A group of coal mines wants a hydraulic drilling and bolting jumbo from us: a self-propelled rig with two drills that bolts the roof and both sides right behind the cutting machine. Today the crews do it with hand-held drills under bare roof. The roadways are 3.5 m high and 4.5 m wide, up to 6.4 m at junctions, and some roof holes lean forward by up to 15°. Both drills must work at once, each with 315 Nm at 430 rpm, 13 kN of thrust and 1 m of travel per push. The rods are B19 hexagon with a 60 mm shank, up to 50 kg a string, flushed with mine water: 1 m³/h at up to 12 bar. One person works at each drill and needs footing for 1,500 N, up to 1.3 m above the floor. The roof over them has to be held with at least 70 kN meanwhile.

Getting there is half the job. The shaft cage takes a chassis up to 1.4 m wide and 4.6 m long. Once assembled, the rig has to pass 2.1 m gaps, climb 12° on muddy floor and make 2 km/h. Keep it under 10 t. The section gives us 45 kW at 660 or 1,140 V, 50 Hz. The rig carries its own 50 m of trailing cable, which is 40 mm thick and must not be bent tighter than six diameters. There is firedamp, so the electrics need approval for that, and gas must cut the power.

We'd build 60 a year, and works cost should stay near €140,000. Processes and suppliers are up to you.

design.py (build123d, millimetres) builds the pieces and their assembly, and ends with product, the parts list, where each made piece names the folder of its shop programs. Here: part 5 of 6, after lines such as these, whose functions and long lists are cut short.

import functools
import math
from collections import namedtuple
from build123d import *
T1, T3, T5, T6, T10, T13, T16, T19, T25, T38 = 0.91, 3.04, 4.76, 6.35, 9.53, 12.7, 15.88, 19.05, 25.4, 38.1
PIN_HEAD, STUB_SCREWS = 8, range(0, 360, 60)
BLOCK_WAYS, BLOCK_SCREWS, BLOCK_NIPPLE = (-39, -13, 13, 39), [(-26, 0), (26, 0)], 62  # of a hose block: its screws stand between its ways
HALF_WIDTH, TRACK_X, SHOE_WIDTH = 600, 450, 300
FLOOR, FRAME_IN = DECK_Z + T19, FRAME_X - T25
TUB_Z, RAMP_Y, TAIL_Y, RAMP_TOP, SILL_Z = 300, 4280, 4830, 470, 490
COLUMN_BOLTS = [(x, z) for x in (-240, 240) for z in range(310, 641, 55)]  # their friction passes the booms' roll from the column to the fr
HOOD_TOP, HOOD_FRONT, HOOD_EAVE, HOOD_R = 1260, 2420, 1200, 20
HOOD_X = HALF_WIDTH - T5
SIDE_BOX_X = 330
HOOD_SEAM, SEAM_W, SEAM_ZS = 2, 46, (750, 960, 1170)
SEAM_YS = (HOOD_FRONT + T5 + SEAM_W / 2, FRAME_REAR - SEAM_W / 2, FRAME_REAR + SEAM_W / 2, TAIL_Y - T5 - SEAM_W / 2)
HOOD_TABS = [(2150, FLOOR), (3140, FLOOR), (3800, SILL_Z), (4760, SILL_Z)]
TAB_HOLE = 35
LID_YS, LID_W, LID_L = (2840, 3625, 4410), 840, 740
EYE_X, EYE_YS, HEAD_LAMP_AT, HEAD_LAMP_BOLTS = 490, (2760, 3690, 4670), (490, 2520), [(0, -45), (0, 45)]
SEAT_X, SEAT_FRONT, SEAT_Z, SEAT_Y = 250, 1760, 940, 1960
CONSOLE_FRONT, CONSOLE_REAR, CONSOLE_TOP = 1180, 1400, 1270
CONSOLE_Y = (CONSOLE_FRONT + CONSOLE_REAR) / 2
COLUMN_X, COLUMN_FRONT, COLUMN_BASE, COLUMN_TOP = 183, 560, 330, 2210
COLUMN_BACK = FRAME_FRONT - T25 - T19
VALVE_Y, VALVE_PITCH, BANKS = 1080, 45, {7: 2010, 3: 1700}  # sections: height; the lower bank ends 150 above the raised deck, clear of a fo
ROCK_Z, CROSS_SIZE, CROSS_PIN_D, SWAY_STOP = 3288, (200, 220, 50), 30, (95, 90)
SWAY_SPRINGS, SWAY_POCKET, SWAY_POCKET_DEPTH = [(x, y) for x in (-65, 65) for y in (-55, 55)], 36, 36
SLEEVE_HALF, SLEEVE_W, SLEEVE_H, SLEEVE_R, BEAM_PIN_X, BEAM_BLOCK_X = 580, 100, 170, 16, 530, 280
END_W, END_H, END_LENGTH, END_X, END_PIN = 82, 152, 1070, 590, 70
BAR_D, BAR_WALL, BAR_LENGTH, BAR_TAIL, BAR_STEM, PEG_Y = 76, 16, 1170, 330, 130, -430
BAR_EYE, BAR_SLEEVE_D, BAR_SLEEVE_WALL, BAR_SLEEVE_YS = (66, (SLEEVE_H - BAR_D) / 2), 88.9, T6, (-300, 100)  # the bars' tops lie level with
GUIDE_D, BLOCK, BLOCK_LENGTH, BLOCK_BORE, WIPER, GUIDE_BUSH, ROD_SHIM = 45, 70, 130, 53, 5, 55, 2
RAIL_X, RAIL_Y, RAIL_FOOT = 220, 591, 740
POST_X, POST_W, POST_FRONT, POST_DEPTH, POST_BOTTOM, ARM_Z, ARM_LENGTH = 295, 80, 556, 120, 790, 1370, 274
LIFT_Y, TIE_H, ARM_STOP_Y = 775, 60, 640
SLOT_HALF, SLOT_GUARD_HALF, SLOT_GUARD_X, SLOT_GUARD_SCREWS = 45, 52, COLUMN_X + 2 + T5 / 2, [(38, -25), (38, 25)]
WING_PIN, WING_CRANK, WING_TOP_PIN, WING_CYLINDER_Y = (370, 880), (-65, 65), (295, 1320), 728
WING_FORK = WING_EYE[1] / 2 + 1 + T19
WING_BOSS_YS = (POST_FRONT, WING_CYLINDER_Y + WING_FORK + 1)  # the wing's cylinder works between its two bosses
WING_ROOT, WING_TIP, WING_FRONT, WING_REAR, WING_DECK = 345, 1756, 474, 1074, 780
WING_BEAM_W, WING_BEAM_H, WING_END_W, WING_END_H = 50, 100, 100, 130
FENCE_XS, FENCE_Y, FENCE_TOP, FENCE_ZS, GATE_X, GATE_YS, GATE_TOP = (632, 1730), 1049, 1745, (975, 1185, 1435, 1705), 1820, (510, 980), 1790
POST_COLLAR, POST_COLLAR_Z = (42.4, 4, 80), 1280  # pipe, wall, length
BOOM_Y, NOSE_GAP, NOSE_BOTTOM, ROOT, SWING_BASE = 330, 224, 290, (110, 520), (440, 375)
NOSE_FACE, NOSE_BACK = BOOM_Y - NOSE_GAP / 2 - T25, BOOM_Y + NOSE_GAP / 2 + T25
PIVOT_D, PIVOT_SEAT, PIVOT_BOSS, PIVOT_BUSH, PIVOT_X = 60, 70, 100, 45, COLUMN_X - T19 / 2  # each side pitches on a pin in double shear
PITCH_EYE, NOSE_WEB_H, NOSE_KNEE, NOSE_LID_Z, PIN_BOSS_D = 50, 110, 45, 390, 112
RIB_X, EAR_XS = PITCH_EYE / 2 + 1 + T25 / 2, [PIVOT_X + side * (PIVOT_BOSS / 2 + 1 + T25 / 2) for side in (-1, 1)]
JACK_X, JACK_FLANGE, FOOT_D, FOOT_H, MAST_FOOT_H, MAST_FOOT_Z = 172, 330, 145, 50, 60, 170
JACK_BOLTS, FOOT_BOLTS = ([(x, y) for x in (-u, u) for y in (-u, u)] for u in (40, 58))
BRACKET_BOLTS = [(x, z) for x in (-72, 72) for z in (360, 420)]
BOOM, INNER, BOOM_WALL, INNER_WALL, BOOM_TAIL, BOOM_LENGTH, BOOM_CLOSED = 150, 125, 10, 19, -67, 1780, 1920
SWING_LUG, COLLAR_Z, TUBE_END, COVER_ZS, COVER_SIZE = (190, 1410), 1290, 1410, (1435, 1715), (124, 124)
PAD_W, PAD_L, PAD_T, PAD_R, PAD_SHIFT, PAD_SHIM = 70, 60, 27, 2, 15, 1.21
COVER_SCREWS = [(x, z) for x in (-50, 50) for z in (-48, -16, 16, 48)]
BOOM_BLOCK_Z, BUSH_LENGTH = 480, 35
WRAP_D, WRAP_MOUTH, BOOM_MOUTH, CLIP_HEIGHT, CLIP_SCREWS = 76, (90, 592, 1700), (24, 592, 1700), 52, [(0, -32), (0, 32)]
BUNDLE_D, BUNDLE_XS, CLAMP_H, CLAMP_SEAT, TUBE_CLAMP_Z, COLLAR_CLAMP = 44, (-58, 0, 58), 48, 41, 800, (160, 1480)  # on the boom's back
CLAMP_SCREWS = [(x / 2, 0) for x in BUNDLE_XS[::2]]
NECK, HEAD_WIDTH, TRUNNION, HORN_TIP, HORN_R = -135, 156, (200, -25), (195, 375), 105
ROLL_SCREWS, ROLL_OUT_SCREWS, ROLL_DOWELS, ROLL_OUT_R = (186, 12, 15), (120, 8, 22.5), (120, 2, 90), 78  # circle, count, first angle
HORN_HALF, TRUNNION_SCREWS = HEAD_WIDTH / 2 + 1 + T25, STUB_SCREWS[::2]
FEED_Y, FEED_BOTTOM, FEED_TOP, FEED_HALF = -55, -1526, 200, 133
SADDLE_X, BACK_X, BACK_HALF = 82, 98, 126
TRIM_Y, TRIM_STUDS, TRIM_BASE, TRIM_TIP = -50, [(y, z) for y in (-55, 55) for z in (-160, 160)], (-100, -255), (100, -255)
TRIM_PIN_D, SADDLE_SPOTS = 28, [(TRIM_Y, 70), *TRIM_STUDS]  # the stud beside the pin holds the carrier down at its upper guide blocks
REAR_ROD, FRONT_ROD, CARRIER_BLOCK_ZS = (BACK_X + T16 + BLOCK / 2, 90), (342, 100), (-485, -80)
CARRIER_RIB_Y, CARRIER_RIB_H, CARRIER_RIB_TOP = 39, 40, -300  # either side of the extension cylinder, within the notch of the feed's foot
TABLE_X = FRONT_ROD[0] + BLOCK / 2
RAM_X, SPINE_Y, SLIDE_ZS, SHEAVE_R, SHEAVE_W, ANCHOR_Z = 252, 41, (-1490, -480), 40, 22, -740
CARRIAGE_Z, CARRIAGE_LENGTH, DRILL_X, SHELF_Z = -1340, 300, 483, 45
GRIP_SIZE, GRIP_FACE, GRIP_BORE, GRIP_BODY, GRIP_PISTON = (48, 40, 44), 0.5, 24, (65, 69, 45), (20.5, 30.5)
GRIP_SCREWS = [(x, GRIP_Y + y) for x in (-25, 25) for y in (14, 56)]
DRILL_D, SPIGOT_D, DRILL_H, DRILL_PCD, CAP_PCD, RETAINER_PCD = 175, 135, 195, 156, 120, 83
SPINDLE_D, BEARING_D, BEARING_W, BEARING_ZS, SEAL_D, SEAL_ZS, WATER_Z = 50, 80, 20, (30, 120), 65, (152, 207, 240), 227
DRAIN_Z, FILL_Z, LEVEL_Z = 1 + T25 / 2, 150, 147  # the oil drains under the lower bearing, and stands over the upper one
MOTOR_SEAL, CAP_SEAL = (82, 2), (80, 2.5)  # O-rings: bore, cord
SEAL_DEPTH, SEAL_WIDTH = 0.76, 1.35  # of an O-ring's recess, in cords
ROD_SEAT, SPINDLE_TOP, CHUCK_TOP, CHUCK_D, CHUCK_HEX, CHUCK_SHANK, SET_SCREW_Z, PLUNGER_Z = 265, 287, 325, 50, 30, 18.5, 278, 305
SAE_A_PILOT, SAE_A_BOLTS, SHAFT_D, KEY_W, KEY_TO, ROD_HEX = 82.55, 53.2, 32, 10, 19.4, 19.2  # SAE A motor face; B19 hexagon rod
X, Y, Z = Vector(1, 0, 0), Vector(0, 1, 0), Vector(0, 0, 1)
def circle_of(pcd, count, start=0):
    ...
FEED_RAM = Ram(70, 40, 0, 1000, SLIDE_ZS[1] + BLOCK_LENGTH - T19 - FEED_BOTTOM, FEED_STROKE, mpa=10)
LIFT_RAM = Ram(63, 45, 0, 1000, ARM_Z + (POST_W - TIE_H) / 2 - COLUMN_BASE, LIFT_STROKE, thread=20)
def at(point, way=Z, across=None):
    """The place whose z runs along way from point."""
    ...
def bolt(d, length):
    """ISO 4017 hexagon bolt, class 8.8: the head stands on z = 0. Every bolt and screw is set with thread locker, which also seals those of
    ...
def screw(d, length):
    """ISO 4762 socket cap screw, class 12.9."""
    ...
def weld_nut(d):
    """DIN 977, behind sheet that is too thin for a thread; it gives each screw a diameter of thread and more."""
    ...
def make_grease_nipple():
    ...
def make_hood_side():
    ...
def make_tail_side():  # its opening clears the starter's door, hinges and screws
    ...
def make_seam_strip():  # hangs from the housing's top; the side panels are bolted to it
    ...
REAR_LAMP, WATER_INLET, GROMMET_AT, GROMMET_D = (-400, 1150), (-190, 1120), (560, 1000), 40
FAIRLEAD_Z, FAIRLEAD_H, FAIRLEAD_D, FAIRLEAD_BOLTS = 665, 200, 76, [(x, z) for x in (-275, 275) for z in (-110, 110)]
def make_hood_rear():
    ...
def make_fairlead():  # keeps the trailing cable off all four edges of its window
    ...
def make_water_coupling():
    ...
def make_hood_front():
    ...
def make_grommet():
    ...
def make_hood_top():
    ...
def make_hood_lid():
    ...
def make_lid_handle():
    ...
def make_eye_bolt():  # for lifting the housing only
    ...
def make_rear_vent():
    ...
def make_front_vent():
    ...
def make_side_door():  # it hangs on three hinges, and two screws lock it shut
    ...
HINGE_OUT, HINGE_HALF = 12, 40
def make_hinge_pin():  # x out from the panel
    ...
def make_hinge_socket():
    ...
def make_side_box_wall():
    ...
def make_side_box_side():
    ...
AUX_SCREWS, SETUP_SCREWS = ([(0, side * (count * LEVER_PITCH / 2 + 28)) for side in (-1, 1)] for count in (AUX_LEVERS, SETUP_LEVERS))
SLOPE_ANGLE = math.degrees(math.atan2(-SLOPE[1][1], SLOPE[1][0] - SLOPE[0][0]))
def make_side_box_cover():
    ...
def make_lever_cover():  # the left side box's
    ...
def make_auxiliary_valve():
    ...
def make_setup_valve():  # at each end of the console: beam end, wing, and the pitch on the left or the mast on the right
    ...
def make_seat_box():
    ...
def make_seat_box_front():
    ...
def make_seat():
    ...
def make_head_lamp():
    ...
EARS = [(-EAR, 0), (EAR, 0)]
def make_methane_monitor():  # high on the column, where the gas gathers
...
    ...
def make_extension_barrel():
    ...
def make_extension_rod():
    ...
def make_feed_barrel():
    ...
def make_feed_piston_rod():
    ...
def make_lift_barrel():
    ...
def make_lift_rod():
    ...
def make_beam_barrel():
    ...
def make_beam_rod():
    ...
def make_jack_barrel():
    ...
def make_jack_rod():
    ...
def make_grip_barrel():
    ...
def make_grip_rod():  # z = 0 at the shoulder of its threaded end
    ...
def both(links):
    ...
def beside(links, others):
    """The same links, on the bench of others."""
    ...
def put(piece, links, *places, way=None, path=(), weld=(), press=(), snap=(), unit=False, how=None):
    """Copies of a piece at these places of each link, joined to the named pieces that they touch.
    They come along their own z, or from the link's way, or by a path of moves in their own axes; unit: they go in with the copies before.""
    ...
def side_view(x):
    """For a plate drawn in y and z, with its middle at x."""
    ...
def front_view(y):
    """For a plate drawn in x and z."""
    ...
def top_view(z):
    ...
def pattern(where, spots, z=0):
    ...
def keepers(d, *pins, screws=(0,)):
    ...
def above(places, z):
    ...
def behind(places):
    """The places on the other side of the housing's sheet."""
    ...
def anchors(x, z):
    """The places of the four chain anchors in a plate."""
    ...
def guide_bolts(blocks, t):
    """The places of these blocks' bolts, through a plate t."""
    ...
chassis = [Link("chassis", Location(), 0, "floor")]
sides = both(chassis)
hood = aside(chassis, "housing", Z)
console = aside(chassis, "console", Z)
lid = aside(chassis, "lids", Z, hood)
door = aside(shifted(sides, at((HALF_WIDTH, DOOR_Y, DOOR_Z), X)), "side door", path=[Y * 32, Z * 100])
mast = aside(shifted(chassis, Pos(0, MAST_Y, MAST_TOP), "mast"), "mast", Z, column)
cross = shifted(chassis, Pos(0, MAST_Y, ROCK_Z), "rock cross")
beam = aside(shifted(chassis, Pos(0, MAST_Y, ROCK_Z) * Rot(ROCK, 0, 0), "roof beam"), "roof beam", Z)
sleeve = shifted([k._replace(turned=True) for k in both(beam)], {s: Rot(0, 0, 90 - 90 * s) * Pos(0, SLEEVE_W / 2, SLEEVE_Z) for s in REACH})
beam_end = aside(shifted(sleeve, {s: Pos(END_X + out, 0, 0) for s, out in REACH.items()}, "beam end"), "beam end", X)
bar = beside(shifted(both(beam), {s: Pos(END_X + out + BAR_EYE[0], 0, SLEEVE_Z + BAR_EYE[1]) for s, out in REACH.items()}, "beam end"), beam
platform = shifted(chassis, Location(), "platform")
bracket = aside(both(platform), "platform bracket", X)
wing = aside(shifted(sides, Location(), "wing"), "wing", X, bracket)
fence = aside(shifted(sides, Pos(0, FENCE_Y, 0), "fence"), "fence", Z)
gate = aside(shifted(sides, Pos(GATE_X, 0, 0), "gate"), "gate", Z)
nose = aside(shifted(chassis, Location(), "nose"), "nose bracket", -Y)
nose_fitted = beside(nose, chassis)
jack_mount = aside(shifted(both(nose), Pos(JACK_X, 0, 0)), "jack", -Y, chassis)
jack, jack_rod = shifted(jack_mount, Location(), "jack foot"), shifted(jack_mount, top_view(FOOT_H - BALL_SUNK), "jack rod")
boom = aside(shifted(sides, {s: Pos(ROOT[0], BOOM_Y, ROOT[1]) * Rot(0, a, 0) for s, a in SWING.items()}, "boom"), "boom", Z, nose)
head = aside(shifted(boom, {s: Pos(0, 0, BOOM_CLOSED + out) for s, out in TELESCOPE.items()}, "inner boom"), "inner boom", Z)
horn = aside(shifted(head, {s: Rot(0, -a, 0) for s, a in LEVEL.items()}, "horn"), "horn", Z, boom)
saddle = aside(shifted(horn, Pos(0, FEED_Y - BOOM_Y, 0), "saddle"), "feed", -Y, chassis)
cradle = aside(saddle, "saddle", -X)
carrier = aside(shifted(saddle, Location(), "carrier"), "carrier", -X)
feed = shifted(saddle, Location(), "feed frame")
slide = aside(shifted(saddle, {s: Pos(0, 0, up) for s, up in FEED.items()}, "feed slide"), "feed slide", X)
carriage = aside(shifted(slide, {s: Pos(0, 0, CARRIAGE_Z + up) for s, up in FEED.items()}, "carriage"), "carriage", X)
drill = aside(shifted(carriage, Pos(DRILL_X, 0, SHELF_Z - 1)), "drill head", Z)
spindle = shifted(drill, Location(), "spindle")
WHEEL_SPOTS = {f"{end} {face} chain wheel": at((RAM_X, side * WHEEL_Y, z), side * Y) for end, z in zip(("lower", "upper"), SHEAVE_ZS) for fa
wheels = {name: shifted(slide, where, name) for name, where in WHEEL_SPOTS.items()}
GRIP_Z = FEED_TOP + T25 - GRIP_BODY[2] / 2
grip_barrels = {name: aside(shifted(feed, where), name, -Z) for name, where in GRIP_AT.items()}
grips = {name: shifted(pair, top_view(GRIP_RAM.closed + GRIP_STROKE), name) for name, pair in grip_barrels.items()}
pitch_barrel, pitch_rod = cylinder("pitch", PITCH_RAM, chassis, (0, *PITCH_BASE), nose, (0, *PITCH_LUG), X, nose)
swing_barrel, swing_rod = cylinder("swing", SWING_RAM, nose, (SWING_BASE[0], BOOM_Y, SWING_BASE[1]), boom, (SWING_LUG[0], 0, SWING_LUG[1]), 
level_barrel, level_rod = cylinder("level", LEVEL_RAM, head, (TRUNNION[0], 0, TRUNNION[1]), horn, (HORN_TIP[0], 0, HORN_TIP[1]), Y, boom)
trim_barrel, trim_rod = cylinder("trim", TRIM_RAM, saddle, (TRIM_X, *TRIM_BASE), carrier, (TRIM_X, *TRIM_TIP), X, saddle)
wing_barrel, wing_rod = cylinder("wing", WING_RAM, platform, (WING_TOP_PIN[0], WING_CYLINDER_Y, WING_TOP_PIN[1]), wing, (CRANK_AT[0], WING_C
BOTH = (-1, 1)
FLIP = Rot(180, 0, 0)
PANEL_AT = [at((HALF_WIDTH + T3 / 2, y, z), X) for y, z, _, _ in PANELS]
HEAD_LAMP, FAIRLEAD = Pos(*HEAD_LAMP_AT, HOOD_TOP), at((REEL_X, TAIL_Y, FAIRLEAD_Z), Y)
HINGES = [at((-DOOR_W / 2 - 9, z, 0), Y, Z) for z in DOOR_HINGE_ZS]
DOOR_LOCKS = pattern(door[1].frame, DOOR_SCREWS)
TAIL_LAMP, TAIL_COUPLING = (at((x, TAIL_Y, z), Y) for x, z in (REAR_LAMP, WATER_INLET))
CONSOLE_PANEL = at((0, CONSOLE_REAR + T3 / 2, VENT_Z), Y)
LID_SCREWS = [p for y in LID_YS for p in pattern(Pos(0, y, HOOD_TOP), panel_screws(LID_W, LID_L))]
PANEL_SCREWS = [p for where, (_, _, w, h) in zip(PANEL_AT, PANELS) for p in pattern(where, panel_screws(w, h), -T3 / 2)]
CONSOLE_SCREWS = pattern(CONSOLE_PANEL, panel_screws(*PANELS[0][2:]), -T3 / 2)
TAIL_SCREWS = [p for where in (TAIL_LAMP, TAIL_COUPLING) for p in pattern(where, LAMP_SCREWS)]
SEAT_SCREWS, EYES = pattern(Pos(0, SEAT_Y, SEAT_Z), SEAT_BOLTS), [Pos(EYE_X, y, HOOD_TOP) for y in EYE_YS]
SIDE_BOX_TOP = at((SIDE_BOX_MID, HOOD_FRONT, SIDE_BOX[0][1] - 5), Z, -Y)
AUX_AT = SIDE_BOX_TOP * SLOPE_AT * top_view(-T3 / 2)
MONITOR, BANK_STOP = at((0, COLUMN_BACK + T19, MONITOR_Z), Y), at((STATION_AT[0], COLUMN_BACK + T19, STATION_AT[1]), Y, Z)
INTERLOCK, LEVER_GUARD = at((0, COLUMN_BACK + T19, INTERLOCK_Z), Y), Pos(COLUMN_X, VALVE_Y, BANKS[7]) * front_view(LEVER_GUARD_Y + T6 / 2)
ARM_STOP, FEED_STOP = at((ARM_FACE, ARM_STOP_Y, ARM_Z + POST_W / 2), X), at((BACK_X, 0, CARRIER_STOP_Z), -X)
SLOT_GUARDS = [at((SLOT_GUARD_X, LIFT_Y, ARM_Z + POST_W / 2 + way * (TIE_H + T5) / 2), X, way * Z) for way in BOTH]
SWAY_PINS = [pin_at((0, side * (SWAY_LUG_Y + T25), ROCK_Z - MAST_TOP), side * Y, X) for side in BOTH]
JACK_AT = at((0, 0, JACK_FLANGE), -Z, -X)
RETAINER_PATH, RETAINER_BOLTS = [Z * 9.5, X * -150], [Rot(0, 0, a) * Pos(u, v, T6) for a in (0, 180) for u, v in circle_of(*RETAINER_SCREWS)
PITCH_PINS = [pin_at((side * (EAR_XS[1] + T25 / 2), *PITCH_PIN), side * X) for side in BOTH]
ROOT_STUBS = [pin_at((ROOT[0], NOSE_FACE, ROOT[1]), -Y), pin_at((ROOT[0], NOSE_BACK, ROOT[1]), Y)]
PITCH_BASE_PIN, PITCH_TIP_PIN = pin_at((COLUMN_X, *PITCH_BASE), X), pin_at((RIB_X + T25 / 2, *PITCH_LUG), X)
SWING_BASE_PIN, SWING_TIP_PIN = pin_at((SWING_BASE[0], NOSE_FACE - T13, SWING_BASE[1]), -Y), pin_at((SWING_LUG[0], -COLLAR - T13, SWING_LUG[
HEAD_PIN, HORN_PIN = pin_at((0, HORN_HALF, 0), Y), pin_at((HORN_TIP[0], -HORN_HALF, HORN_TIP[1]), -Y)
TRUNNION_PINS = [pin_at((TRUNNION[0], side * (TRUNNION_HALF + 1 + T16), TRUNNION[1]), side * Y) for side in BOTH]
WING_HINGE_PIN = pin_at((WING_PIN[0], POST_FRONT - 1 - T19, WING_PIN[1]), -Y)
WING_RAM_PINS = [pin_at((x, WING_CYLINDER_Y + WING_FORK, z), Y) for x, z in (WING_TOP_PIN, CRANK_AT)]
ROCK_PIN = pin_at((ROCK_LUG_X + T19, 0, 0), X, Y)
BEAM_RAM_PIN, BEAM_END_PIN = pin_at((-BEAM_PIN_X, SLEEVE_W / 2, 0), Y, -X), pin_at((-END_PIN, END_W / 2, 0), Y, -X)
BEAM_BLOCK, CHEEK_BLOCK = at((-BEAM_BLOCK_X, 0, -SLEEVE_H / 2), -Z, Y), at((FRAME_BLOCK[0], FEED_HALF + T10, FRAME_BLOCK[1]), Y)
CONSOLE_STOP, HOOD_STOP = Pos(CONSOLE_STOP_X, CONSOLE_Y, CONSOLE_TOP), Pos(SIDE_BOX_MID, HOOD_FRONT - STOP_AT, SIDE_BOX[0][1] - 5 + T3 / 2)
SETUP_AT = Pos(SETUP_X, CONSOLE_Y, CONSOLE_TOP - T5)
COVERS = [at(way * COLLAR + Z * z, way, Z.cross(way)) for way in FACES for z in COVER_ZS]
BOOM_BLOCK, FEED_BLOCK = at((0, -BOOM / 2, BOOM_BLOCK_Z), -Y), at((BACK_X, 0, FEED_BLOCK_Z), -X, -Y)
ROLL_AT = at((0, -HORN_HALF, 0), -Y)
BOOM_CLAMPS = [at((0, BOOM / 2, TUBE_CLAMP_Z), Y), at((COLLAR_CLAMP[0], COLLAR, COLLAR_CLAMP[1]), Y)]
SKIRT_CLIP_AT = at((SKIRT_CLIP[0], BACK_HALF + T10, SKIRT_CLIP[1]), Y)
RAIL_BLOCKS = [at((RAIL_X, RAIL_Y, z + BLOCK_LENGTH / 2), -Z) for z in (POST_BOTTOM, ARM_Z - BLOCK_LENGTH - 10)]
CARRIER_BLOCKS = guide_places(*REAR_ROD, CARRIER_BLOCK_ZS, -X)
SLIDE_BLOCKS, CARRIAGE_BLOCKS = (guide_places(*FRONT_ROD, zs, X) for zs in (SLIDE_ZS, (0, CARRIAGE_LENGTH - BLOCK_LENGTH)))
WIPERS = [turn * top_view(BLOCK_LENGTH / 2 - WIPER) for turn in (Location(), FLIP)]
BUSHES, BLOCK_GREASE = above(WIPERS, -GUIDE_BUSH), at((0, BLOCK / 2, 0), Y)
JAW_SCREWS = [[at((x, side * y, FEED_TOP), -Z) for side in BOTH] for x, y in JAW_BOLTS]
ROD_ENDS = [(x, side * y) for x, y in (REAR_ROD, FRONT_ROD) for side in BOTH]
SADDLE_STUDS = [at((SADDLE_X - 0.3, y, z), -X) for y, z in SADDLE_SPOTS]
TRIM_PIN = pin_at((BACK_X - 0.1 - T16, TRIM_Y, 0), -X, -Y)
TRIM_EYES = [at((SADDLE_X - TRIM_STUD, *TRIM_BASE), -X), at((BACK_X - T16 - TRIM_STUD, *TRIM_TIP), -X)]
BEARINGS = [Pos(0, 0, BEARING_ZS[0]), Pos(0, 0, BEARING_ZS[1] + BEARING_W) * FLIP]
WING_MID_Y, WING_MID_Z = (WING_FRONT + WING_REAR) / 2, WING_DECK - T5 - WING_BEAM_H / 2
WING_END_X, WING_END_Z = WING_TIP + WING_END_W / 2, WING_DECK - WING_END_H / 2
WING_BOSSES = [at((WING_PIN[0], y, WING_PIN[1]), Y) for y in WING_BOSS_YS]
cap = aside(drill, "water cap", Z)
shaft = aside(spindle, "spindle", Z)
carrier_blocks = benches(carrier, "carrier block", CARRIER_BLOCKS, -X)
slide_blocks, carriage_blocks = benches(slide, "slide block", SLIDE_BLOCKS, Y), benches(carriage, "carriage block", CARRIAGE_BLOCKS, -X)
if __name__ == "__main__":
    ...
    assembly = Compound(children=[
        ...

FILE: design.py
        *put(screw(20, 45), chassis, *pattern(at((0, COLUMN_BACK, 0), -Y), COLUMN_BOLTS)),  # Screw M20x45
        *put(make_lift_barrel, chassis, Pos(0, LIFT_Y, COLUMN_BASE), way=-Y),  # Lift barrel
        *put(make_lift_rod, platform, Pos(0, LIFT_Y, COLUMN_BASE + LIFT_RAM.closed), unit=True),  # Lift rod
        *put(bolt(20, 50), chassis, at((0, LIFT_Y, COLUMN_BASE - T25), -Z)),  # Bolt M20x50
        *put(make_platform_tie, platform, at((POST_W / 2 - POST_X, LIFT_Y, ARM_Z + POST_W / 2), X)),  # Platform tie
        *put(bolt(20, 90), platform, Pos(0, LIFT_Y, ARM_Z + (POST_W + TIE_H) / 2)),  # Bolt M20x90
        *put(make_slot_guard, both(platform), *SLOT_GUARDS),  # Slot guard
        *put(bolt(8, 16), both(platform), *[where * at((T5 / 2, v, u), X) for where in SLOT_GUARDS for u, v in SLOT_GUARD_SCREWS]),  # Bolt M8x16
        # Nose bracket
        *put(make_nose_back, nose, front_view(NOSE_BACK - T25 / 2)),  # Nose back
        *put(make_nose_floor, nose, Pos(0, BOOM_Y, NOSE_BOTTOM + T19 / 2), way=-Y, weld=[make_nose_back]),  # Nose floor
        *put(make_nose_web, both(nose), *[Pos(0, BOOM_Y, NOSE_BOTTOM + T19) * side_view(x) for x in (RIB_X, EAR_XS[1])], way=-Y, weld=[make_nose_back, make_nose_floor]),  # Nose web
        *put(make_nose_front, nose, front_view(NOSE_FACE + T25 / 2), weld=[make_nose_floor, make_nose_web]),  # Nose front
        *put(make_nose_lid, both(nose), Pos((RIB_X + EAR_XS[1]) / 2, BOOM_Y, NOSE_LID_Z - T19 / 2), weld=[make_nose_back, make_nose_front, make_nose_web]),  # Nose lid
        *put(make_pin_boss, both(nose), Pos(SWING_BASE[0], 0, SWING_BASE[1]) * front_view(NOSE_FACE - T13 / 2), weld=[make_nose_front]),  # Pin boss
        *put(make_pitch_ear, both(nose), *[side_view(x) for x in EAR_XS], way=Y, weld=[make_nose_back]),  # Pitch ear
        *put(make_pitch_rib, both(nose), side_view(RIB_X), way=Y, weld=[make_nose_back]),  # Pitch rib
        *put(make_pitch_pin, nose_fitted, *PITCH_PINS),  # Pitch pin
        *put(bolt(8, 20), nose_fitted, *keepers(PIVOT_D, *PITCH_PINS)),  # Bolt M8x20
        *put(make_grease_nipple, nose_fitted, *above(PITCH_PINS, PIN_HEAD)),  # Grease nipple
        *put(make_pitch_barrel, pitch_barrel, way=Z * -1),  # Pitch barrel
        *put(make_pitch_rod, pitch_rod, unit=True),  # Pitch rod
        *put(make_pitch_base_pin, chassis, PITCH_BASE_PIN),  # Pitch base pin
        *put(bolt(8, 20), chassis, *keepers(50, PITCH_BASE_PIN)),  # Bolt M8x20
        *put(make_pitch_rod_pin, nose, PITCH_TIP_PIN),  # Pitch rod pin
        *put(bolt(8, 20), nose, *keepers(50, PITCH_TIP_PIN)),  # Bolt M8x20
        # Booms
        *put(make_boom_tube, boom, top_view(BOOM_TAIL)),  # Boom tube
        *put(make_boom_end_plate, boom, top_view(BOOM_TAIL - T13 / 2), way=-Z, weld=[make_boom_tube]),  # Boom end plate
        *put(make_root_boss, boom, *[at((0, side * BOOM / 2, 0), side * Y) for side in BOTH], weld=[make_boom_tube]),  # Root boss
        *put(make_collar_plate, boom, *[at((side * (COLLAR - T16 / 2), 0, 0), side * X, side * Y) for side in BOTH], weld=[make_boom_tube]),  # Collar plate
        *put(make_boom_cheek, boom, front_view(T16 / 2 - COLLAR), weld=[make_boom_tube, make_collar_plate]),  # Boom cheek
        *put(make_boom_cheek, boom, front_view(COLLAR - T16 / 2), way=Y, weld=[make_boom_tube, make_collar_plate]),  # Boom cheek
        *put(make_pin_boss, boom, Pos(SWING_LUG[0], 0, SWING_LUG[1]) * front_view(-COLLAR - T13 / 2), weld=[make_boom_cheek]),  # Pin boss
        *put(make_pivot_bush, boom, *[at((0, side * (BOOM / 2 + 1), 0), side * Y) for side in BOTH], press=[make_root_boss]),  # Pivot bush

        *put(make_head_base, head, top_view(NECK + T19 / 2)),  # Head base
        *put(make_inner_boom, head, top_view(BOOM_TAIL + 5 - BOOM_CLOSED), way=-Z, weld=[make_head_base]),  # Inner boom
        *put(make_head_cheek, head, *[front_view(side * (TRUNNION_HALF + 1 + T16 / 2)) for side in BOTH], way=Z, weld=[make_head_base]),  # Head cheek
        *put(make_head_boss, head, at((0, -HEAD_WIDTH / 2, 0), Y, -X), weld=[make_head_cheek]),  # Head boss
        *put(make_pivot_bush, head, *[at((0, side * (HEAD_WIDTH / 2 - BUSH_LENGTH), 0), side * Y) for side in BOTH], press=[make_head_boss]),  # Pivot bush
        *put(make_grease_nipple, head, at((-50, 0, 0), -X)),  # Grease nipple
        *put(make_telescope_rod, head, top_view(NECK), way=-Z),  # Telescope rod
        *put(make_telescope_barrel, beside(boom, head), top_view(BOOM_TAIL), unit=True),  # Telescope barrel
        *put(bolt(20, 45), head, top_view(NECK + T19), path=[Z * 47, X * -200]),  # Bolt M20x45
        *put(bolt(20, 40), boom, top_view(BOOM_TAIL - T13) * FLIP),  # Bolt M20x40
        *put(make_wear_pad, boom, *[cover * Pos(0, PAD_SHIFT, -PAD_SHIM - PAD_T / 2) for cover in COVERS]),  # Wear pad
        *put(make_pad_shim, boom, *[cover * Pos(0, PAD_SHIFT, -PAD_SHIM / 2) for cover in COVERS]),  # Pad shim
        *put(make_pad_cover, boom, *above(COVERS, T19 / 2)),  # Pad cover
        *put(screw(10, 30), boom, *[p for cover in COVERS for p in pattern(cover, COVER_SCREWS, T19)]),  # Screw M10x30
        *put(make_grease_nipple, boom, *[cover * Pos(0, PAD_SHIFT, T19) for cover in COVERS]),  # Grease nipple
        *put(make_hose_clamp, boom, *BOOM_CLAMPS),  # Hose clamp
        *put(screw(6, 50), boom, *[p for where in BOOM_CLAMPS for p in pattern(where, CLAMP_SCREWS, CLAMP_SEAT)]),  # Screw M6x50
        *put(make_hose_block, boom, BOOM_BLOCK),  # Hose block
        *put(screw(8, 40), boom, *pattern(BOOM_BLOCK, BLOCK_SCREWS, 32)),  # Screw M8x40
        *put(make_level_barrel, level_barrel, way=X),  # Level barrel
        *put(make_level_rod, level_rod, unit=True),  # Level rod
        *put(make_trunnion_pin, beside(head, boom), *TRUNNION_PINS),  # Trunnion pin
        *put(bolt(8, 20), beside(head, boom), *keepers(40, *TRUNNION_PINS, screws=TRUNNION_SCREWS)),  # Bolt M8x20
        *put(make_horn_plate, horn, *[front_view(side * (HORN_HALF - T25 / 2)) for side in BOTH]),  # Horn plate
        *put(make_horn_web, horn, at((0, 0, 170), X), way=-X, weld=[make_horn_plate]),  # Horn web
        *put(make_head_pin, beside(horn, boom), HEAD_PIN),  # Head pin
        *put(make_horn_pin, beside(horn, boom), HORN_PIN),  # Horn pin
        *put(bolt(8, 20), beside(horn, boom), *keepers(50, HEAD_PIN), *keepers(40, HORN_PIN)),  # Bolt M8x20
        *put(make_rollover_housing, beside(horn, boom), ROLL_AT),  # Rollover housing
        *put(make_rollover_shaft, beside(saddle, boom), Pos(0, BOOM_Y - FEED_Y) * ROLL_AT, unit=True),  # Rollover shaft
        *put(screw(12, 35), beside(horn, boom), *pattern(ROLL_AT, circle_of(*ROLL_SCREWS), 18)),  # Screw M12x35
        *put(make_stub_pin, both(nose), *ROOT_STUBS),  # Stub pin
        *put(screw(8, 25), both(nose), *keepers(50, *ROOT_STUBS, screws=STUB_SCREWS)),  # Screw M8x25
        *put(make_grease_nipple, both(nose), *above(ROOT_STUBS, PIN_HEAD)),  # Grease nipple
        *put(make_swing_barrel, swing_barrel, way=X),  # Swing barrel
        *put(make_swing_rod, swing_rod, unit=True),  # Swing rod
        *put(make_swing_base_pin, both(nose), SWING_BASE_PIN),  # Swing base pin
        *put(bolt(8, 20), both(nose), *keepers(50, SWING_BASE_PIN)),  # Bolt M8x20
        *put(make_grease_nipple, both(nose), SWING_BASE_PIN * top_view(PIN_HEAD)),  # Grease nipple
        *put(make_rod_eye_pin, beside(boom, nose), SWING_TIP_PIN),  # Rod eye pin
        *put(bolt(8, 20), beside(boom, nose), *keepers(50, SWING_TIP_PIN)),  # Bolt M8x20
        *put(make_grease_nipple, beside(boom, nose), SWING_TIP_PIN * top_view(PIN_HEAD)),  # Grease nipple
        # Jacks
        *put(make_jack_plate, jack_mount, front_view(NOSE_FACE - T19 / 2)),  # Jack plate
        *put(make_jack_shelf, jack_mount, top_view(JACK_FLANGE - T25 / 2), way=-Y, weld=[make_jack_plate]),  # Jack shelf
        *put(make_jack_gusset, jack_mount, *[side_view(side * 38) for side in BOTH], way=Z, weld=[make_jack_plate, make_jack_shelf]),  # Jack gusset
        *put(make_jack_barrel, jack_mount, JACK_AT, way=Z),  # Jack barrel
        *put(make_jack_rod, jack_rod, FLIP, unit=True),  # Jack rod
        *put(bolt(10, 35), jack_mount, *pattern(JACK_AT * FLIP, JACK_BOLTS, 14)),  # Bolt M10x35
        *put(make_jack_foot, jack, way=-Z),  # Jack foot
        *put(make_foot_retainer, jack, top_view(FOOT_H + T6 / 2), path=RETAINER_PATH),  # Foot retainer
        *put(bolt(8, 16), jack, *above(RETAINER_BOLTS, FOOT_H)),  # Bolt M8x16
        *put(bolt(16, 40), beside(jack_mount, chassis), *pattern(at((0, NOSE_FACE - T19, 0), -Y), BRACKET_BOLTS)),  # Bolt M16x40
        # Feeds
        *put(make_feed_foot, feed, top_view(FEED_BOTTOM - T19 / 2)),  # Feed foot
        *put(make_feed_cheek, feed, *[front_view(side * (FEED_HALF + T10 / 2)) for side in BOTH], way=Z, weld=[make_feed_foot]),  # Feed cheek
        *put(make_chain_bar, feed, top_view(ANCHOR_Z), way=-X, weld=[make_feed_cheek]),  # Chain bar
        *put(make_head_plate, feed, top_view(FEED_TOP + T25 / 2), weld=[make_feed_cheek]),  # Head plate
        *put(make_brace_jaw, feed, *[top_view(FEED_TOP + T25 + T38 / 2) * turn for turn in (Location(), FLIP)], way=Z),  # Brace jaw
        *put(screw(16, 60), feed, *JAW_SCREWS[0]),  # Screw M16x60
        *put(make_chain_anchor, feed, *anchors(RAM_X - SHEAVE_R, ANCHOR_Z)),  # Chain anchor
        *put(make_hose_block, feed, CHEEK_BLOCK),  # Hose block
        *put(screw(8, 40), feed, *pattern(CHEEK_BLOCK, BLOCK_SCREWS, 32)),  # Screw M8x40
        *put(make_carrier_back, carrier, side_view(BACK_X + T16 / 2)),  # Carrier back
        *put(make_carrier_skirt, carrier, *[front_view(side * (BACK_HALF + T10 / 2)) for side in BOTH], way=-X, weld=[make_carrier_back]),  # Carrier skirt
        *put(make_carrier_foot, carrier, top_view(FEED_BOTTOM - T19 / 2), way=X, weld=[make_carrier_back]),  # Carrier foot
        *put(make_carrier_rib, carrier, *[front_view(side * CARRIER_RIB_Y) for side in BOTH], way=X, weld=[make_carrier_back, make_carrier_foot]),  # Carrier rib
        *put(make_tapped_pad, carrier, at((BACK_X - T16 / 2, *TRIM_TIP), -X), weld=[make_carrier_back]),  # Tapped pad
        *put(make_guide_block, carrier_blocks),  # Guide block
        *put(make_guide_bush, carrier_blocks, *BUSHES, press=[make_guide_block]),  # Guide bush
        *put(make_rod_wiper, carrier_blocks, *WIPERS, press=[make_guide_block]),  # Rod wiper
        *put(bolt(8, 30), carrier, *guide_bolts(CARRIER_BLOCKS, T16)),  # Bolt M8x30
        *put(make_grease_nipple, carrier, *[where * BLOCK_GREASE for where in CARRIER_BLOCKS]),  # Grease nipple
        *put(make_hose_clip, carrier, SKIRT_CLIP_AT),  # Hose clip
        *put(bolt(8, 12), carrier, *pattern(SKIRT_CLIP_AT, CLIP_SCREWS, 4)),  # Bolt M8x12
        *put(make_feed_rod, beside(feed, carrier), *pattern(top_view(FEED_BOTTOM), ROD_ENDS[:2])),  # Feed rod
        *put(make_extension_barrel, carrier, Pos(REAR_ROD[0], 0, FEED_BOTTOM), way=X),  # Extension barrel
        *put(make_extension_rod, beside(feed, carrier), Pos(REAR_ROD[0], 0, FEED_TOP), unit=True),  # Extension rod
        *put(bolt(16, 45), carrier, at((REAR_ROD[0], 0, FEED_BOTTOM - T19), -Z)),  # Bolt M16x45
        *put(make_slide_spine, slide, *[front_view(side * (SPINE_Y + T16 / 2)) for side in BOTH]),  # Slide spine
        *put(make_slide_cap, slide, Pos(RAM_X, 0, FEED_BOTTOM + FEED_RAM.closed + T19 / 2), weld=[make_slide_spine]),  # Slide cap
        *put(make_slide_plate, slide, *[at((TABLE_X + T13 / 2, 0, z), X) for z in SHEAVE_ZS], weld=[make_slide_spine]),  # Slide plate
        *put(make_wheel_pad, slide, *above(WHEEL_SPOTS.values(), -T13 / 2), weld=[make_slide_spine]),  # Wheel pad
        *put(make_guide_block, slide_blocks),  # Guide block
        *put(make_guide_bush, slide_blocks, *BUSHES, press=[make_guide_block]),  # Guide bush
        *put(make_rod_wiper, slide_blocks, *WIPERS, press=[make_guide_block]),  # Rod wiper
        *put(make_grease_nipple, slide_blocks, BLOCK_GREASE),  # Grease nipple
        *put(bolt(8, 25), slide, *guide_bolts(SLIDE_BLOCKS, T13)),  # Bolt M8x25
        *put(make_feed_barrel, slide, at((RAM_X, 0, FEED_BOTTOM + FEED_RAM.closed), -Z), way=-X),  # Feed barrel
        *put(make_feed_piston_rod, beside(feed, slide), at((RAM_X, 0, FEED_BOTTOM), -Z), unit=True),  # Feed piston rod
        *put(bolt(16, 45), slide, Pos(RAM_X, 0, FEED_BOTTOM + FEED_RAM.closed + T19)),  # Bolt M16x45
        *put(make_chain_wheel, [k for pair in wheels.values() for k in pair], top_view(0.5)),  # Chain wheel
        *put(make_wheel_bush, [k for pair in wheels.values() for k in pair], top_view(0.5), press=[make_chain_wheel]),  # Wheel bush
        *put(make_wheel_stud, slide, *[where * top_view(SHEAVE_W + 1) for where in WHEEL_SPOTS.values()]),  # Wheel stud
        *put(make_grease_bolt, slide, *above(WHEEL_SPOTS.values(), SHEAVE_W + 1 + PIN_HEAD)),  # Grease bolt
        *put(make_carriage_plate, carriage, at((TABLE_X + T13 / 2, 0, CARRIAGE_LENGTH / 2), X)),  # Carriage plate
        *put(make_anchor_plate, carriage, top_view(CARRIAGE_LENGTH / 2), way=-X, weld=[make_carriage_plate]),  # Anchor plate
        *put(make_drill_shelf, carriage, Pos(DRILL_X, 0, SHELF_Z + T25 / 2), way=X, weld=[make_carriage_plate]),  # Drill shelf
        *put(make_drill_gusset, carriage, *[Pos(TABLE_X + T13, 0, SHELF_Z + T25) * front_view(side * 96) for side in BOTH], way=X, weld=[make_carriage_plate, make_drill_shelf]),  # Drill gusset
        *put(make_guide_block, carriage_blocks),  # Guide block
        *put(make_guide_bush, carriage_blocks, *BUSHES, press=[make_guide_block]),  # Guide bush
        *put(make_rod_wiper, carriage_blocks, *WIPERS, press=[make_guide_block]),  # Rod wiper
        *put(make_grease_nipple, carriage_blocks, BLOCK_GREASE),  # Grease nipple
        *put(bolt(8, 25), carriage, *guide_bolts(CARRIAGE_BLOCKS, T13)),  # Bolt M8x25
        *put(make_chain_anchor, carriage, *anchors(RAM_X + SHEAVE_R, CARRIAGE_LENGTH / 2)),  # Chain anchor
        *put(make_drill_housing, drill),  # Drill housing
        *put(make_bearing_cup, drill, BEARINGS[0], press=[make_drill_housing]),  # Bearing cup
        *put(make_spindle, shaft),  # Spindle
        *put(make_bearing_cone, shaft, BEARINGS[0], way=-Z, press=[make_spindle]),  # Bearing cone
        *put(make_bearing_cone, shaft, BEARINGS[1], way=Z, press=[make_spindle]),  # Bearing cone
        *put(make_bearing_cup, drill, BEARINGS[1], way=Z, press=[make_drill_housing]),  # Bearing cup
        *put(make_bearing_shim, drill, top_view(BEARING_ZS[1] + BEARING_W)),  # Bearing shim
        *put(make_cap_seal, drill, top_view(DRILL_H - SEAL_DEPTH * CAP_SEAL[1] / 2)),  # Cap seal
        *put(make_water_cap, cap),  # Water cap
        *put(make_shaft_seal, cap, top_view(SEAL_ZS[0] + 8) * FLIP, press=[make_water_cap]),  # Shaft seal
        *put(make_water_seal, cap, top_view(SEAL_ZS[1]), press=[make_water_cap]),  # Water seal
        *put(make_water_seal, cap, top_view(SEAL_ZS[2] + 8) * FLIP, way=Z, press=[make_water_cap]),  # Water seal
        *put(make_seal_retainer, cap, top_view(CAP_TOP + T3 / 2)),  # Seal retainer
        *put(screw(6, 12), cap, *pattern(top_view(CAP_TOP + T3), circle_of(RETAINER_PCD, 4, 45))),  # Screw M6x12
        *put(make_water_nipple, cap, at((CAP_NECK, 0, WATER_Z), X)),  # Water nipple
        *put(screw(10, 35), drill, *pattern(top_view(DRILL_H + CAP_FLANGE), circle_of(CAP_PCD, 6, 30))),  # Screw M10x35
        *put(make_oil_plug, drill, at((DRILL_D / 2, 0, FILL_Z), X)),  # Oil plug
        *put(make_bath_plug, drill, at((SPIGOT_D / 2 - 1, 0, DRAIN_Z), X)),  # Bath plug
        *put(make_rod_seal, spindle, top_view(ROD_SEAT - 0.26 * ROD_SEAL), press=[make_spindle]),  # Rod seal
        *put(make_chuck, spindle),  # Chuck
        *put(make_set_screw, spindle, *[at((0, side * (SHANK_FLATS / 2 + 8), SET_SCREW_Z), side * Y) for side in BOTH]),  # Set screw
        *put(make_ball_plunger, spindle, *[at((0, side * CHUCK_D / 2, PLUNGER_Z), side * Y) for side in BOTH]),  # Ball plunger
        *put(screw(10, 45), carriage, *pattern(at((DRILL_X, 0, SHELF_Z), -Z), circle_of(DRILL_PCD, 4, 45))),  # Screw M10x45
        *put(make_motor_seal, beside(drill, carriage), top_view(SEAL_DEPTH * MOTOR_SEAL[1] / 2), way=-Z),  # Motor seal
        *put(make_drill_motor, beside(drill, carriage), way=-Z),  # Drill motor
        *put(make_drill_motor_shaft, beside(spindle, carriage), unit=True),  # Drill motor shaft
        *put(screw(12, 35), beside(drill, carriage), *pattern(FLIP, [(0, -SAE_A_BOLTS), (0, SAE_A_BOLTS)], 16)),  # Screw M12x35
        *put(make_feed_rod, beside(feed, slide), *pattern(top_view(FEED_BOTTOM), ROD_ENDS[2:])),  # Feed rod
        *put(bolt(16, 45), feed, *pattern(top_view(FEED_BOTTOM - T19) * FLIP, [*ROD_ENDS, (RAM_X, 0)])),  # Bolt M16x45
        *put(make_rod_shim, feed, *pattern(top_view(FEED_TOP - ROD_SHIM), ROD_ENDS[:2]), way=-X),  # Rod shim
        *put(make_rod_shim, feed, *pattern(top_view(FEED_TOP - ROD_SHIM), ROD_ENDS[2:]), way=X),  # Rod shim
        *put(bolt(16, 50), feed, *pattern(top_view(FEED_TOP + T25), [*ROD_ENDS, (REAR_ROD[0], 0)])),  # Bolt M16x50
        *put(screw(16, 60), feed, *JAW_SCREWS[1]),  # Screw M16x60
        *put(make_grip_barrel, grip_barrels["front grip"]),  # Grip barrel
        *put(make_grip_rod, grips["front grip"], unit=True),  # Grip rod
        *put(make_grip_barrel, grip_barrels["rear grip"]),  # Grip barrel
        *put(make_grip_rod, grips["rear grip"], unit=True),  # Grip rod
        *put(make_grip_jaw, [k for pair in grips.values() for k in pair]),  # Grip jaw
        *put(screw(8, 60), feed, *[at((DRILL_X + x, side * y, GRIP_Z - GRIP_BODY[2] / 2), -Z) for x, y in GRIP_SCREWS for side in BOTH]),  # Screw M8x60
        *put(make_saddle, cradle, side_view(BACK_X - 0.1 - T16 / 2)),  # Saddle
        *put(make_saddle_lug, cradle, Pos(BACK_X - 0.1 - T16 - SADDLE_X, 0) * front_view(0), way=-X, weld=[make_saddle]),  # Saddle lug
        *put(make_grease_nipple, cradle, *[at((BACK_X - 0.1 - T16, y, z), -X) for y, z in SADDLE_NIPPLES]),  # Grease nipple
        *put(make_trim_pin, saddle, TRIM_PIN),  # Trim pin
        *put(bolt(8, 20), saddle, *keepers(TRIM_PIN_D, TRIM_PIN)),  # Bolt M8x20
        *put(make_stud_shim, beside(carrier, saddle), *above(SADDLE_STUDS, SADDLE_X - 0.3 - BACK_X)),  # Stud shim
        *put(make_saddle_stud, beside(carrier, saddle), *SADDLE_STUDS),  # Saddle stud
        *put(bolt(16, 40), beside(carrier, saddle), *above(SADDLE_STUDS, PIN_HEAD)),  # Bolt M16x40
        *put(make_trim_barrel, trim_barrel, way=-Y),  # Trim barrel
        *put(make_trim_rod, trim_rod, unit=True),  # Trim rod
        *put(make_trim_stud, saddle, TRIM_EYES[0]),  # Trim stud
        *put(screw(16, 90), saddle, TRIM_EYES[0] * top_view(PIN_HEAD)),  # Screw M16x90
        *put(make_trim_stud, beside(carrier, saddle), TRIM_EYES[1]),  # Trim stud
        *put(screw(16, 90), beside(carrier, saddle), TRIM_EYES[1] * top_view(PIN_HEAD)),  # Screw M16x90
        *put(make_hose_block, beside(carrier, saddle), FEED_BLOCK),  # Hose block
        *put(screw(8, 45), beside(carrier, saddle), *pattern(FEED_BLOCK, BLOCK_SCREWS, 32)),  # Screw M8x45
        *put(make_stop_station, beside(carrier, saddle), FEED_STOP),  # Stop station
        *put(screw(8, 20), beside(carrier, saddle), *pattern(FEED_STOP, EARS, 6)),  # Screw M8x20
        *put(screw(16, 40), beside(saddle, chassis), *pattern(at((0, -T19 / 2, 0), -Y), circle_of(*ROLL_OUT_SCREWS))),  # Screw M16x40
        *put(make_dowel, beside(saddle, chassis), *pattern(at((0, -T19 / 2, 0), -Y), circle_of(*ROLL_DOWELS), -DOWEL_LENGTH), press=[make_rollover_shaft]),  # Dowel
        # Platform
        *put(make_platform_post, bracket, Pos(POST_X, POST_FRONT + POST_DEPTH / 2, POST_BOTTOM)),  # Platform post
        *put(make_platform_arm, bracket, at((POST_X, POST_FRONT, ARM_Z + POST_W / 2), Y), way=Z, weld=[make_platform_post]),  # Platform arm
        *put(make_rail_block, bracket, *RAIL_BLOCKS, way=-X, weld=[make_platform_post]),  # Rail block
        *put(make_wing_hanger, bracket, Pos(WING_PIN[0], 0, WING_PIN[1]) * front_view(POST_FRONT + ARM_LENGTH - T19 / 2), way=X, weld=[make_platform_arm]),  # Wing hanger
        *put(make_boss_gusset, bracket, *[Pos(WING_PIN[0], 0, WING_PIN[1]) * front_view(POST_FRONT + POST_DEPTH / 2 + side * 36) for side in BOTH], way=X, weld=[make_platform_post]),  # Boss gusset
        *put(make_wing_boss, bracket, WING_BOSSES[0], way=-Y, weld=[make_platform_post, make_boss_gusset]),  # Wing boss
        *put(make_wing_boss, bracket, WING_BOSSES[1], weld=[make_wing_hanger]),  # Wing boss
        *put(make_wing_ram_lug, bracket, *[Pos(WING_TOP_PIN[0], 0, WING_TOP_PIN[1]) * front_view(WING_CYLINDER_Y + side * (WING_FORK - T19 / 2)) for side in BOTH], way=-Z, weld=[make_platform_arm]),  # Wing ram lug
        *put(make_guide_bush, bracket, *[where * bush for where in RAIL_BLOCKS for bush in BUSHES], press=[make_rail_block]),  # Guide bush
        *put(make_rod_wiper, bracket, *[where * wiper for where in RAIL_BLOCKS for wiper in WIPERS], press=[make_rail_block]),  # Rod wiper
        *put(make_wing_bush, bracket, *[boss * top_view(POST_DEPTH / 2) * turn * top_view(POST_DEPTH / 2 - BUSH_LENGTH) for boss in WING_BOSSES for turn in (Location(), FLIP)], press=[make_wing_boss]),  # Wing bush
        *put(make_grease_nipple, bracket, *[boss * at((WING_BOSS_D / 2, 0, POST_DEPTH / 2), X) for boss in WING_BOSSES], *[where * BLOCK_GREASE for where in RAIL_BLOCKS]),  # Grease nipple
        *put(make_stop_station, bracket, ARM_STOP),  # Stop station
        *put(screw(8, 20), bracket, *pattern(ARM_STOP, EARS, 6)),  # Screw M8x20
        *put(make_column_rail, beside(sides, bracket), Pos(RAIL_X, RAIL_Y, RAIL_FOOT)),  # Column rail
        *put(bolt(16, 50), sides, at((RAIL_X, RAIL_Y, RAIL_FOOT - T25), -Z, X), path=[Z * 150, X * 400]),  # Bolt M16x50
        *put(make_rod_shim, sides, Pos(RAIL_X, RAIL_Y, COLUMN_TOP - ROD_SHIM), way=X),  # Rod shim
        *put(bolt(16, 45), sides, Pos(RAIL_X, RAIL_Y, COLUMN_TOP + T19)),  # Bolt M16x45
        *put(screw(16, 110), both(platform), *[at((POST_X + POST_W / 2, LIFT_Y + u, ARM_Z + POST_W / 2), X) for u in TIE_BOLTS]),  # Screw M16x110
        *put(make_wing_beam, wing, *[at((WING_ROOT, y, WING_MID_Z), X) for y in (WING_FRONT + WING_BEAM_W / 2, WING_REAR - WING_BEAM_W / 2)]),  # Wing beam
        *put(make_wing_root_beam, wing, at((WING_ROOT + 110, WING_FRONT + WING_BEAM_W, WING_MID_Z), Y), way=-Z, weld=[make_wing_beam]),  # Wing root beam
        *put(make_wing_rib, wing, *[at((x, WING_FRONT + WING_BEAM_W, WING_MID_Z), Y) for x in (950, 1350)], way=-Z, weld=[make_wing_beam]),  # Wing rib
        *put(make_wing_end, wing, at((WING_END_X, WING_FRONT, WING_END_Z), Y), way=X, weld=[make_wing_beam]),  # Wing end
        *put(make_wing_end_cap, wing, *[at((WING_END_X, WING_MID_Y + side * (WING_MID_Y - WING_FRONT + T5 / 2), WING_END_Z), side * Y) for side in BOTH], weld=[make_wing_end]),  # Wing end cap
        *put(make_wing_step, wing, Pos(WING_END_X + 10, WING_MID_Y, WING_DECK - WING_END_H - T10 / 2), way=-Z, weld=[make_wing_end]),  # Wing step
        *put(make_wing_deck, wing, Pos((WING_ROOT + WING_TIP) / 2, WING_MID_Y, WING_DECK - T5 / 2), weld=[make_wing_beam, make_wing_root_beam]),  # Wing deck
        *put(make_wing_lug, wing, *[Pos(WING_PIN[0], 0, WING_PIN[1]) * front_view(y) for y in (POST_FRONT - 1 - T19 / 2, WING_BOSS_YS[1] + POST_DEPTH + 1 + T19 / 2)], way=Z, weld=[make_wing_deck]),  # Wing lug
        *put(make_wing_crank, wing, *[Pos(WING_PIN[0], 0, WING_PIN[1]) * front_view(WING_CYLINDER_Y + side * (WING_FORK - T19 / 2)) for side in BOTH], way=Z, weld=[make_wing_deck]),  # Wing crank
        *put(make_rail_socket, wing, *[Pos(x, FENCE_Y, WING_DECK) for x in FENCE_XS], *[Pos(GATE_X, y, WING_DECK) for y in GATE_YS], weld=[make_wing_deck, make_wing_end]),  # Rail socket
        *put(make_wing_pin, beside(wing, bracket), WING_HINGE_PIN),  # Wing pin
        *put(bolt(8, 20), beside(wing, bracket), *keepers(40, WING_HINGE_PIN)),  # Bolt M8x20
        *put(make_wing_barrel, wing_barrel, way=X),  # Wing barrel
        *put(make_wing_rod, wing_rod, unit=True),  # Wing rod

        *put(make_wing_ram_pin, bracket, WING_RAM_PINS[0]),  # Wing ram pin
        *put(bolt(8, 20), bracket, *keepers(30, WING_RAM_PINS[0])),  # Bolt M8x20
        *put(make_wing_ram_pin, beside(wing, bracket), WING_RAM_PINS[1]),  # Wing ram pin
        *put(bolt(8, 20), beside(wing, bracket), *keepers(30, WING_RAM_PINS[1])),  # Bolt M8x20
        # Roof beam
        *put(make_sway_spring, beside(mast, chassis), *pattern(top_view(T19), SWAY_SPRINGS)),  # Sway spring
        *put(make_rock_cross, cross),  # Rock cross
        *put(make_sway_pin, beside(mast, chassis), *SWAY_PINS),  # Sway pin
        *put(bolt(8, 20), beside(mast, chassis), *keepers(CROSS_PIN_D, *SWAY_PINS)),  # Bolt M8x20
        *put(make_beam_sleeve, sleeve, at((-SLEEVE_HALF, 0, 0), X), way=Y, weld=[make_beam_sleeve]),  # Beam sleeve
        *put(make_beam_lug, beam, *[side_view(side * (ROCK_LUG_X + T19 / 2)) for side in BOTH], way=-Z, weld=[make_beam_sleeve]),  # Beam lug
        *put(make_beam_end, beam_end, at((-END_LENGTH, 0, 0), X)),  # Beam end
        *put(make_beam_end_cap, beam_end, at((T13 / 2, 0, 0), X), weld=[make_beam_end]),  # Beam end cap
        *put(make_bar_eye, beam_end, *[front_view(side * 27) for side in BOTH], way=X, weld=[make_beam_end_cap]),  # Bar eye
        *put(make_bar_sleeve, bar, at((0, BAR_SLEEVE_YS[1], 0), -Y), weld=[make_bar_eye]),  # Bar sleeve
        *put(make_roof_bar, bar, at((0, BAR_TAIL, 0), -Y), weld=[make_bar_sleeve]),  # Roof bar
        *put(make_bar_stem, bar, at((0, BAR_STEM - BAR_LENGTH, 0), -Y), weld=[make_roof_bar]),  # Bar stem
        *put(make_bar_tip, bar, at((-50, -BAR_LENGTH, 0), X), way=-Y, weld=[make_bar_stem]),  # Bar tip
        *put(make_bar_tip, bar, at((-50, BAR_TAIL, 0), X), way=Y, weld=[make_roof_bar]),  # Bar tip
        *put(make_mesh_peg, bar, at((0, PEG_Y, -BAR_D / 2), -Z), weld=[make_roof_bar]),  # Mesh peg
        *put(make_beam_rod, beam_end, at((-END_PIN, 0, 0), X, -Z), way=-X),  # Beam rod
        *put(make_beam_barrel, beside(sleeve, beam_end), at((-BEAM_PIN_X, 0, 0), X, -Z), unit=True),  # Beam barrel
        *put(make_beam_end_pin, beam_end, BEAM_END_PIN),  # Beam end pin
        *put(bolt(8, 16), beam_end, *keepers(30, BEAM_END_PIN)),  # Bolt M8x16
        *put(make_beam_ram_pin, sleeve, BEAM_RAM_PIN),  # Beam ram pin
        *put(bolt(8, 16), sleeve, *keepers(30, BEAM_RAM_PIN)),  # Bolt M8x16
        *put(make_rock_pin, beside(beam, chassis), ROCK_PIN),  # Rock pin
        *put(bolt(8, 20), beside(beam, chassis), *keepers(CROSS_PIN_D, ROCK_PIN)),  # Bolt M8x20
        *put(make_hose_block, beside(sleeve, chassis), BEAM_BLOCK),  # Hose block
        *put(screw(8, 40), beside(sleeve, chassis), *pattern(BEAM_BLOCK, BLOCK_SCREWS, 32)),  # Screw M8x40
        # Housing, console and seat
        *put(make_hood_top, hood, Pos(0, (HOOD_FRONT + TAIL_Y) / 2, HOOD_TOP - T5 / 2)),  # Hood top
        *put(make_hood_rear, hood, front_view(TAIL_Y - T5 / 2), way=Y, weld=[make_hood_top]),  # Hood rear
        *put(make_hood_front, hood, front_view(HOOD_FRONT + T5 / 2), weld=[make_hood_top]),  # Hood front
        *put(make_seam_strip, both(hood), *[Pos(0, y, 0) * side_view(HOOD_X - T10 / 2) for y in SEAM_YS[::2]], way=-Z, weld=[make_hood_top, make_hood_front]),  # Seam strip
        *put(make_seam_strip, both(hood), *[Pos(0, y, 0) * side_view(HOOD_X - T10 / 2) for y in SEAM_YS[1::2]], way=-Z, weld=[make_hood_top, make_hood_rear]),  # Seam strip
        *put(make_side_box_wall, both(hood), side_view(SIDE_BOX_X + T5 / 2), way=-Y, weld=[make_hood_front]),  # Side box wall
        *put(make_side_box_side, both(hood), side_view(HALF_WIDTH - T5 / 2), weld=[make_hood_front]),  # Side box side
        *put(make_lever_cover, both(hood)[:1], SIDE_BOX_TOP, weld=[make_side_box_wall, make_side_box_side]),  # Lever cover
        *put(make_side_box_cover, both(hood)[1:], SIDE_BOX_TOP, weld=[make_side_box_wall, make_side_box_side]),  # Side box cover
        *put(make_hood_side, both(hood), side_view(HALF_WIDTH - T5 / 2)),  # Hood side
        *put(make_tail_side, both(hood), side_view(HALF_WIDTH - T5 / 2)),  # Tail side
        *put(bolt(8, 12), both(hood), *[at((HALF_WIDTH, y, z), X) for y in SEAM_YS for z in SEAM_ZS]),  # Bolt M8x12
        *put(make_hinge_pin, beside(door, hood), *HINGES, way=Z, weld=[make_tail_side]),  # Hinge pin
        *put(make_seat_box, hood, Pos(0, (SEAT_FRONT + HOOD_FRONT) / 2, SEAT_Z - T5 / 2), way=-Y, weld=[make_hood_front]),  # Seat box
        *put(make_seat_box_front, hood, front_view(SEAT_FRONT - T5 / 2), weld=[make_seat_box]),  # Seat box front
        *put(weld_nut(8), hood, *behind(LID_SCREWS + TAIL_SCREWS), weld=[make_hood_top, make_hood_rear]),  # Weld nut M8
        *put(weld_nut(8), both(hood), *behind(PANEL_SCREWS + DOOR_LOCKS), weld=[make_hood_side, make_tail_side]),  # Weld nut M8
        *put(weld_nut(10), hood, *behind(SEAT_SCREWS), weld=[make_seat_box]),  # Weld nut M10
        *put(weld_nut(16), both(hood), *behind(EYES), weld=[make_hood_top]),  # Weld nut M16
        *put(make_grommet, both(hood), at((GROMMET_AT[0], HOOD_FRONT + T5, GROMMET_AT[1]), Y), snap=[make_hood_front]),  # Grommet
        *put(make_hood_lid, lid, *[Pos(0, y, HOOD_TOP + T5 / 2) for y in LID_YS]),  # Hood lid
        *put(make_lid_handle, both(lid), *[at((300, y, HOOD_TOP + T5), Z, Y) for y in LID_YS], weld=[make_hood_lid]),  # Lid handle
        *put(bolt(8, 20), hood, *above(LID_SCREWS, T5)),  # Bolt M8x20
        *put(make_fairlead, hood, FAIRLEAD),  # Fairlead
        *put(bolt(12, 16), hood, *behind(pattern(FAIRLEAD, FAIRLEAD_BOLTS))),  # Bolt M12x16
        *put(make_head_lamp, both(hood), HEAD_LAMP),  # Head lamp
        *put(bolt(8, 16), both(hood), *behind(pattern(HEAD_LAMP, HEAD_LAMP_BOLTS))),  # Bolt M8x16
        *put(make_auxiliary_valve, both(hood)[:1], AUX_AT, path=[Z * -175, Z.rotate(Axis.Y, -SLOPE_ANGLE) * -600]),  # Auxiliary valve
        *put(bolt(8, 16), both(hood)[:1], *pattern(AUX_AT, AUX_SCREWS, T3)),  # Bolt M8x16
        *put(make_stop_button, both(hood), HOOD_STOP),  # Stop button
        *put(make_button_nut, both(hood), HOOD_STOP * FLIP * top_view(T3), path=[Z * 500]),  # Button nut
        *put(bolt(10, 20), sides, *[at((HALF_WIDTH, y, z + TAB_HOLE), X) for y, z in HOOD_TABS]),  # Bolt M10x20
        *put(make_rear_vent, sides, PANEL_AT[0]),  # Rear vent
        *put(make_front_vent, sides, PANEL_AT[1]),  # Front vent
        *put(make_side_door, door, top_view(T3 / 2)),  # Side door
        *put(make_hinge_socket, door, *above(HINGES, HINGE_HALF / 2), way=Z, weld=[make_side_door]),  # Hinge socket
        *put(bolt(8, 16), sides, *above(PANEL_SCREWS + DOOR_LOCKS, T3)),  # Bolt M8x16
        *put(make_eye_bolt, sides, *EYES),  # Eye bolt
        *put(make_seat, chassis, Pos(0, SEAT_Y, SEAT_Z)),  # Seat
        *put(bolt(10, 25), chassis, *above(SEAT_SCREWS, 6)),  # Bolt M10x25
        *put(make_console_front, console, at((0, CONSOLE_FRONT + T5 / 2, FLOOR), Y, Z)),  # Console front
        *put(make_console_end, both(console), side_view(HALF_WIDTH - T5 / 2), weld=[make_console_front]),  # Console end
        *put(make_console_back, console, front_view(CONSOLE_REAR - T5 / 2), way=Y, weld=[make_console_front, make_console_end]),  # Console back
        *put(weld_nut(8), console, *behind(CONSOLE_SCREWS), weld=[make_console_back]),  # Weld nut M8
        *put(make_tram_valve, console, Pos(0, CONSOLE_Y, CONSOLE_TOP - T5), way=-Z),  # Tram valve
        *put(bolt(10, 25), console, *pattern(Pos(0, CONSOLE_Y, CONSOLE_TOP), TRAM_SCREWS)),  # Bolt M10x25
        *put(make_setup_valve, both(console), SETUP_AT, way=-Z),  # Setup valve
        *put(bolt(8, 16), both(console), *pattern(SETUP_AT, SETUP_SCREWS, T5)),  # Bolt M8x16
        *put(make_stop_button, both(console), CONSOLE_STOP),  # Stop button
        *put(make_button_nut, both(console), CONSOLE_STOP * FLIP * top_view(T5), path=[Z * 650]),  # Button nut
        *put(bolt(10, 20), sides, *[at((HALF_WIDTH, CONSOLE_Y + v, FLOOR + TAB_HOLE), X) for v in (-55, 55)]),  # Bolt M10x20
        *put(make_lamp, chassis, TAIL_LAMP),  # Lamp
        *put(make_water_coupling, chassis, TAIL_COUPLING),  # Water coupling
        *put(screw(8, 20), chassis, *above(TAIL_SCREWS, 6)),  # Screw M8x20
        *put(make_rear_vent, chassis, CONSOLE_PANEL),  # Rear vent
        *put(bolt(8, 16), chassis, *above(CONSOLE_SCREWS, T3)),  # Bolt M8x16
        *put(make_valve_bank, sides, Pos(COLUMN_X, VALVE_Y, BANKS[7]), way=X),  # Valve bank
        *put(make_lower_valve_bank, sides, Pos(COLUMN_X, VALVE_Y, BANKS[3]), way=X),  # Lower valve bank
        *put(screw(12, 30), sides, *[p for sections, z in BANKS.items() for p in pattern(at((COLUMN_X + 12, VALVE_Y, z), X), bank_bolts(sections))]),  # Screw M12x30
        *put(make_lever_guard, sides, LEVER_GUARD, way=X),  # Lever guard
        *put(bolt(8, 20), sides, *pattern(LEVER_GUARD * FLIP, LEVER_GUARD_SCREWS, T6 / 2)),  # Bolt M8x20
        *put(make_interlock_valve, chassis, INTERLOCK),  # Interlock valve
        *put(screw(8, 20), chassis, *pattern(INTERLOCK, EARS, 6)),  # Screw M8x20
        *put(make_stop_station, sides, BANK_STOP),  # Stop station
        *put(screw(8, 20), sides, *pattern(BANK_STOP, EARS, 6)),  # Screw M8x20
        *put(make_methane_monitor, chassis, MONITOR),  # Methane monitor
        *put(screw(8, 20), chassis, *pattern(MONITOR, EARS, 6)),  # Screw M8x20
        # Guard rails, which lift out before the wings fold
        *put(make_fence_post, fence, Pos(FENCE_XS[0], 0, WING_DECK)),  # Fence post
        *put(make_post_collar, fence, Pos(FENCE_XS[0], 0, POST_COLLAR_Z), path=[Z * 520], weld=[make_fence_post]),  # Post collar
        *put(make_fence_rung, fence, *[at((FENCE_XS[0], 0, z), X, Z) for z in FENCE_ZS], weld=[make_fence_post]),  # Fence rung
        *put(make_fence_post, fence, Pos(FENCE_XS[1], 0, WING_DECK), way=X, weld=[make_fence_rung]),  # Fence post
        *put(make_post_cap, fence, *[Pos(x, 0, FENCE_TOP) for x in FENCE_XS], press=[make_fence_post]),  # Post cap
        *put(make_gate_hoop, gate, at((0, sum(GATE_YS) / 2, WING_DECK), Z, Y)),  # Gate hoop
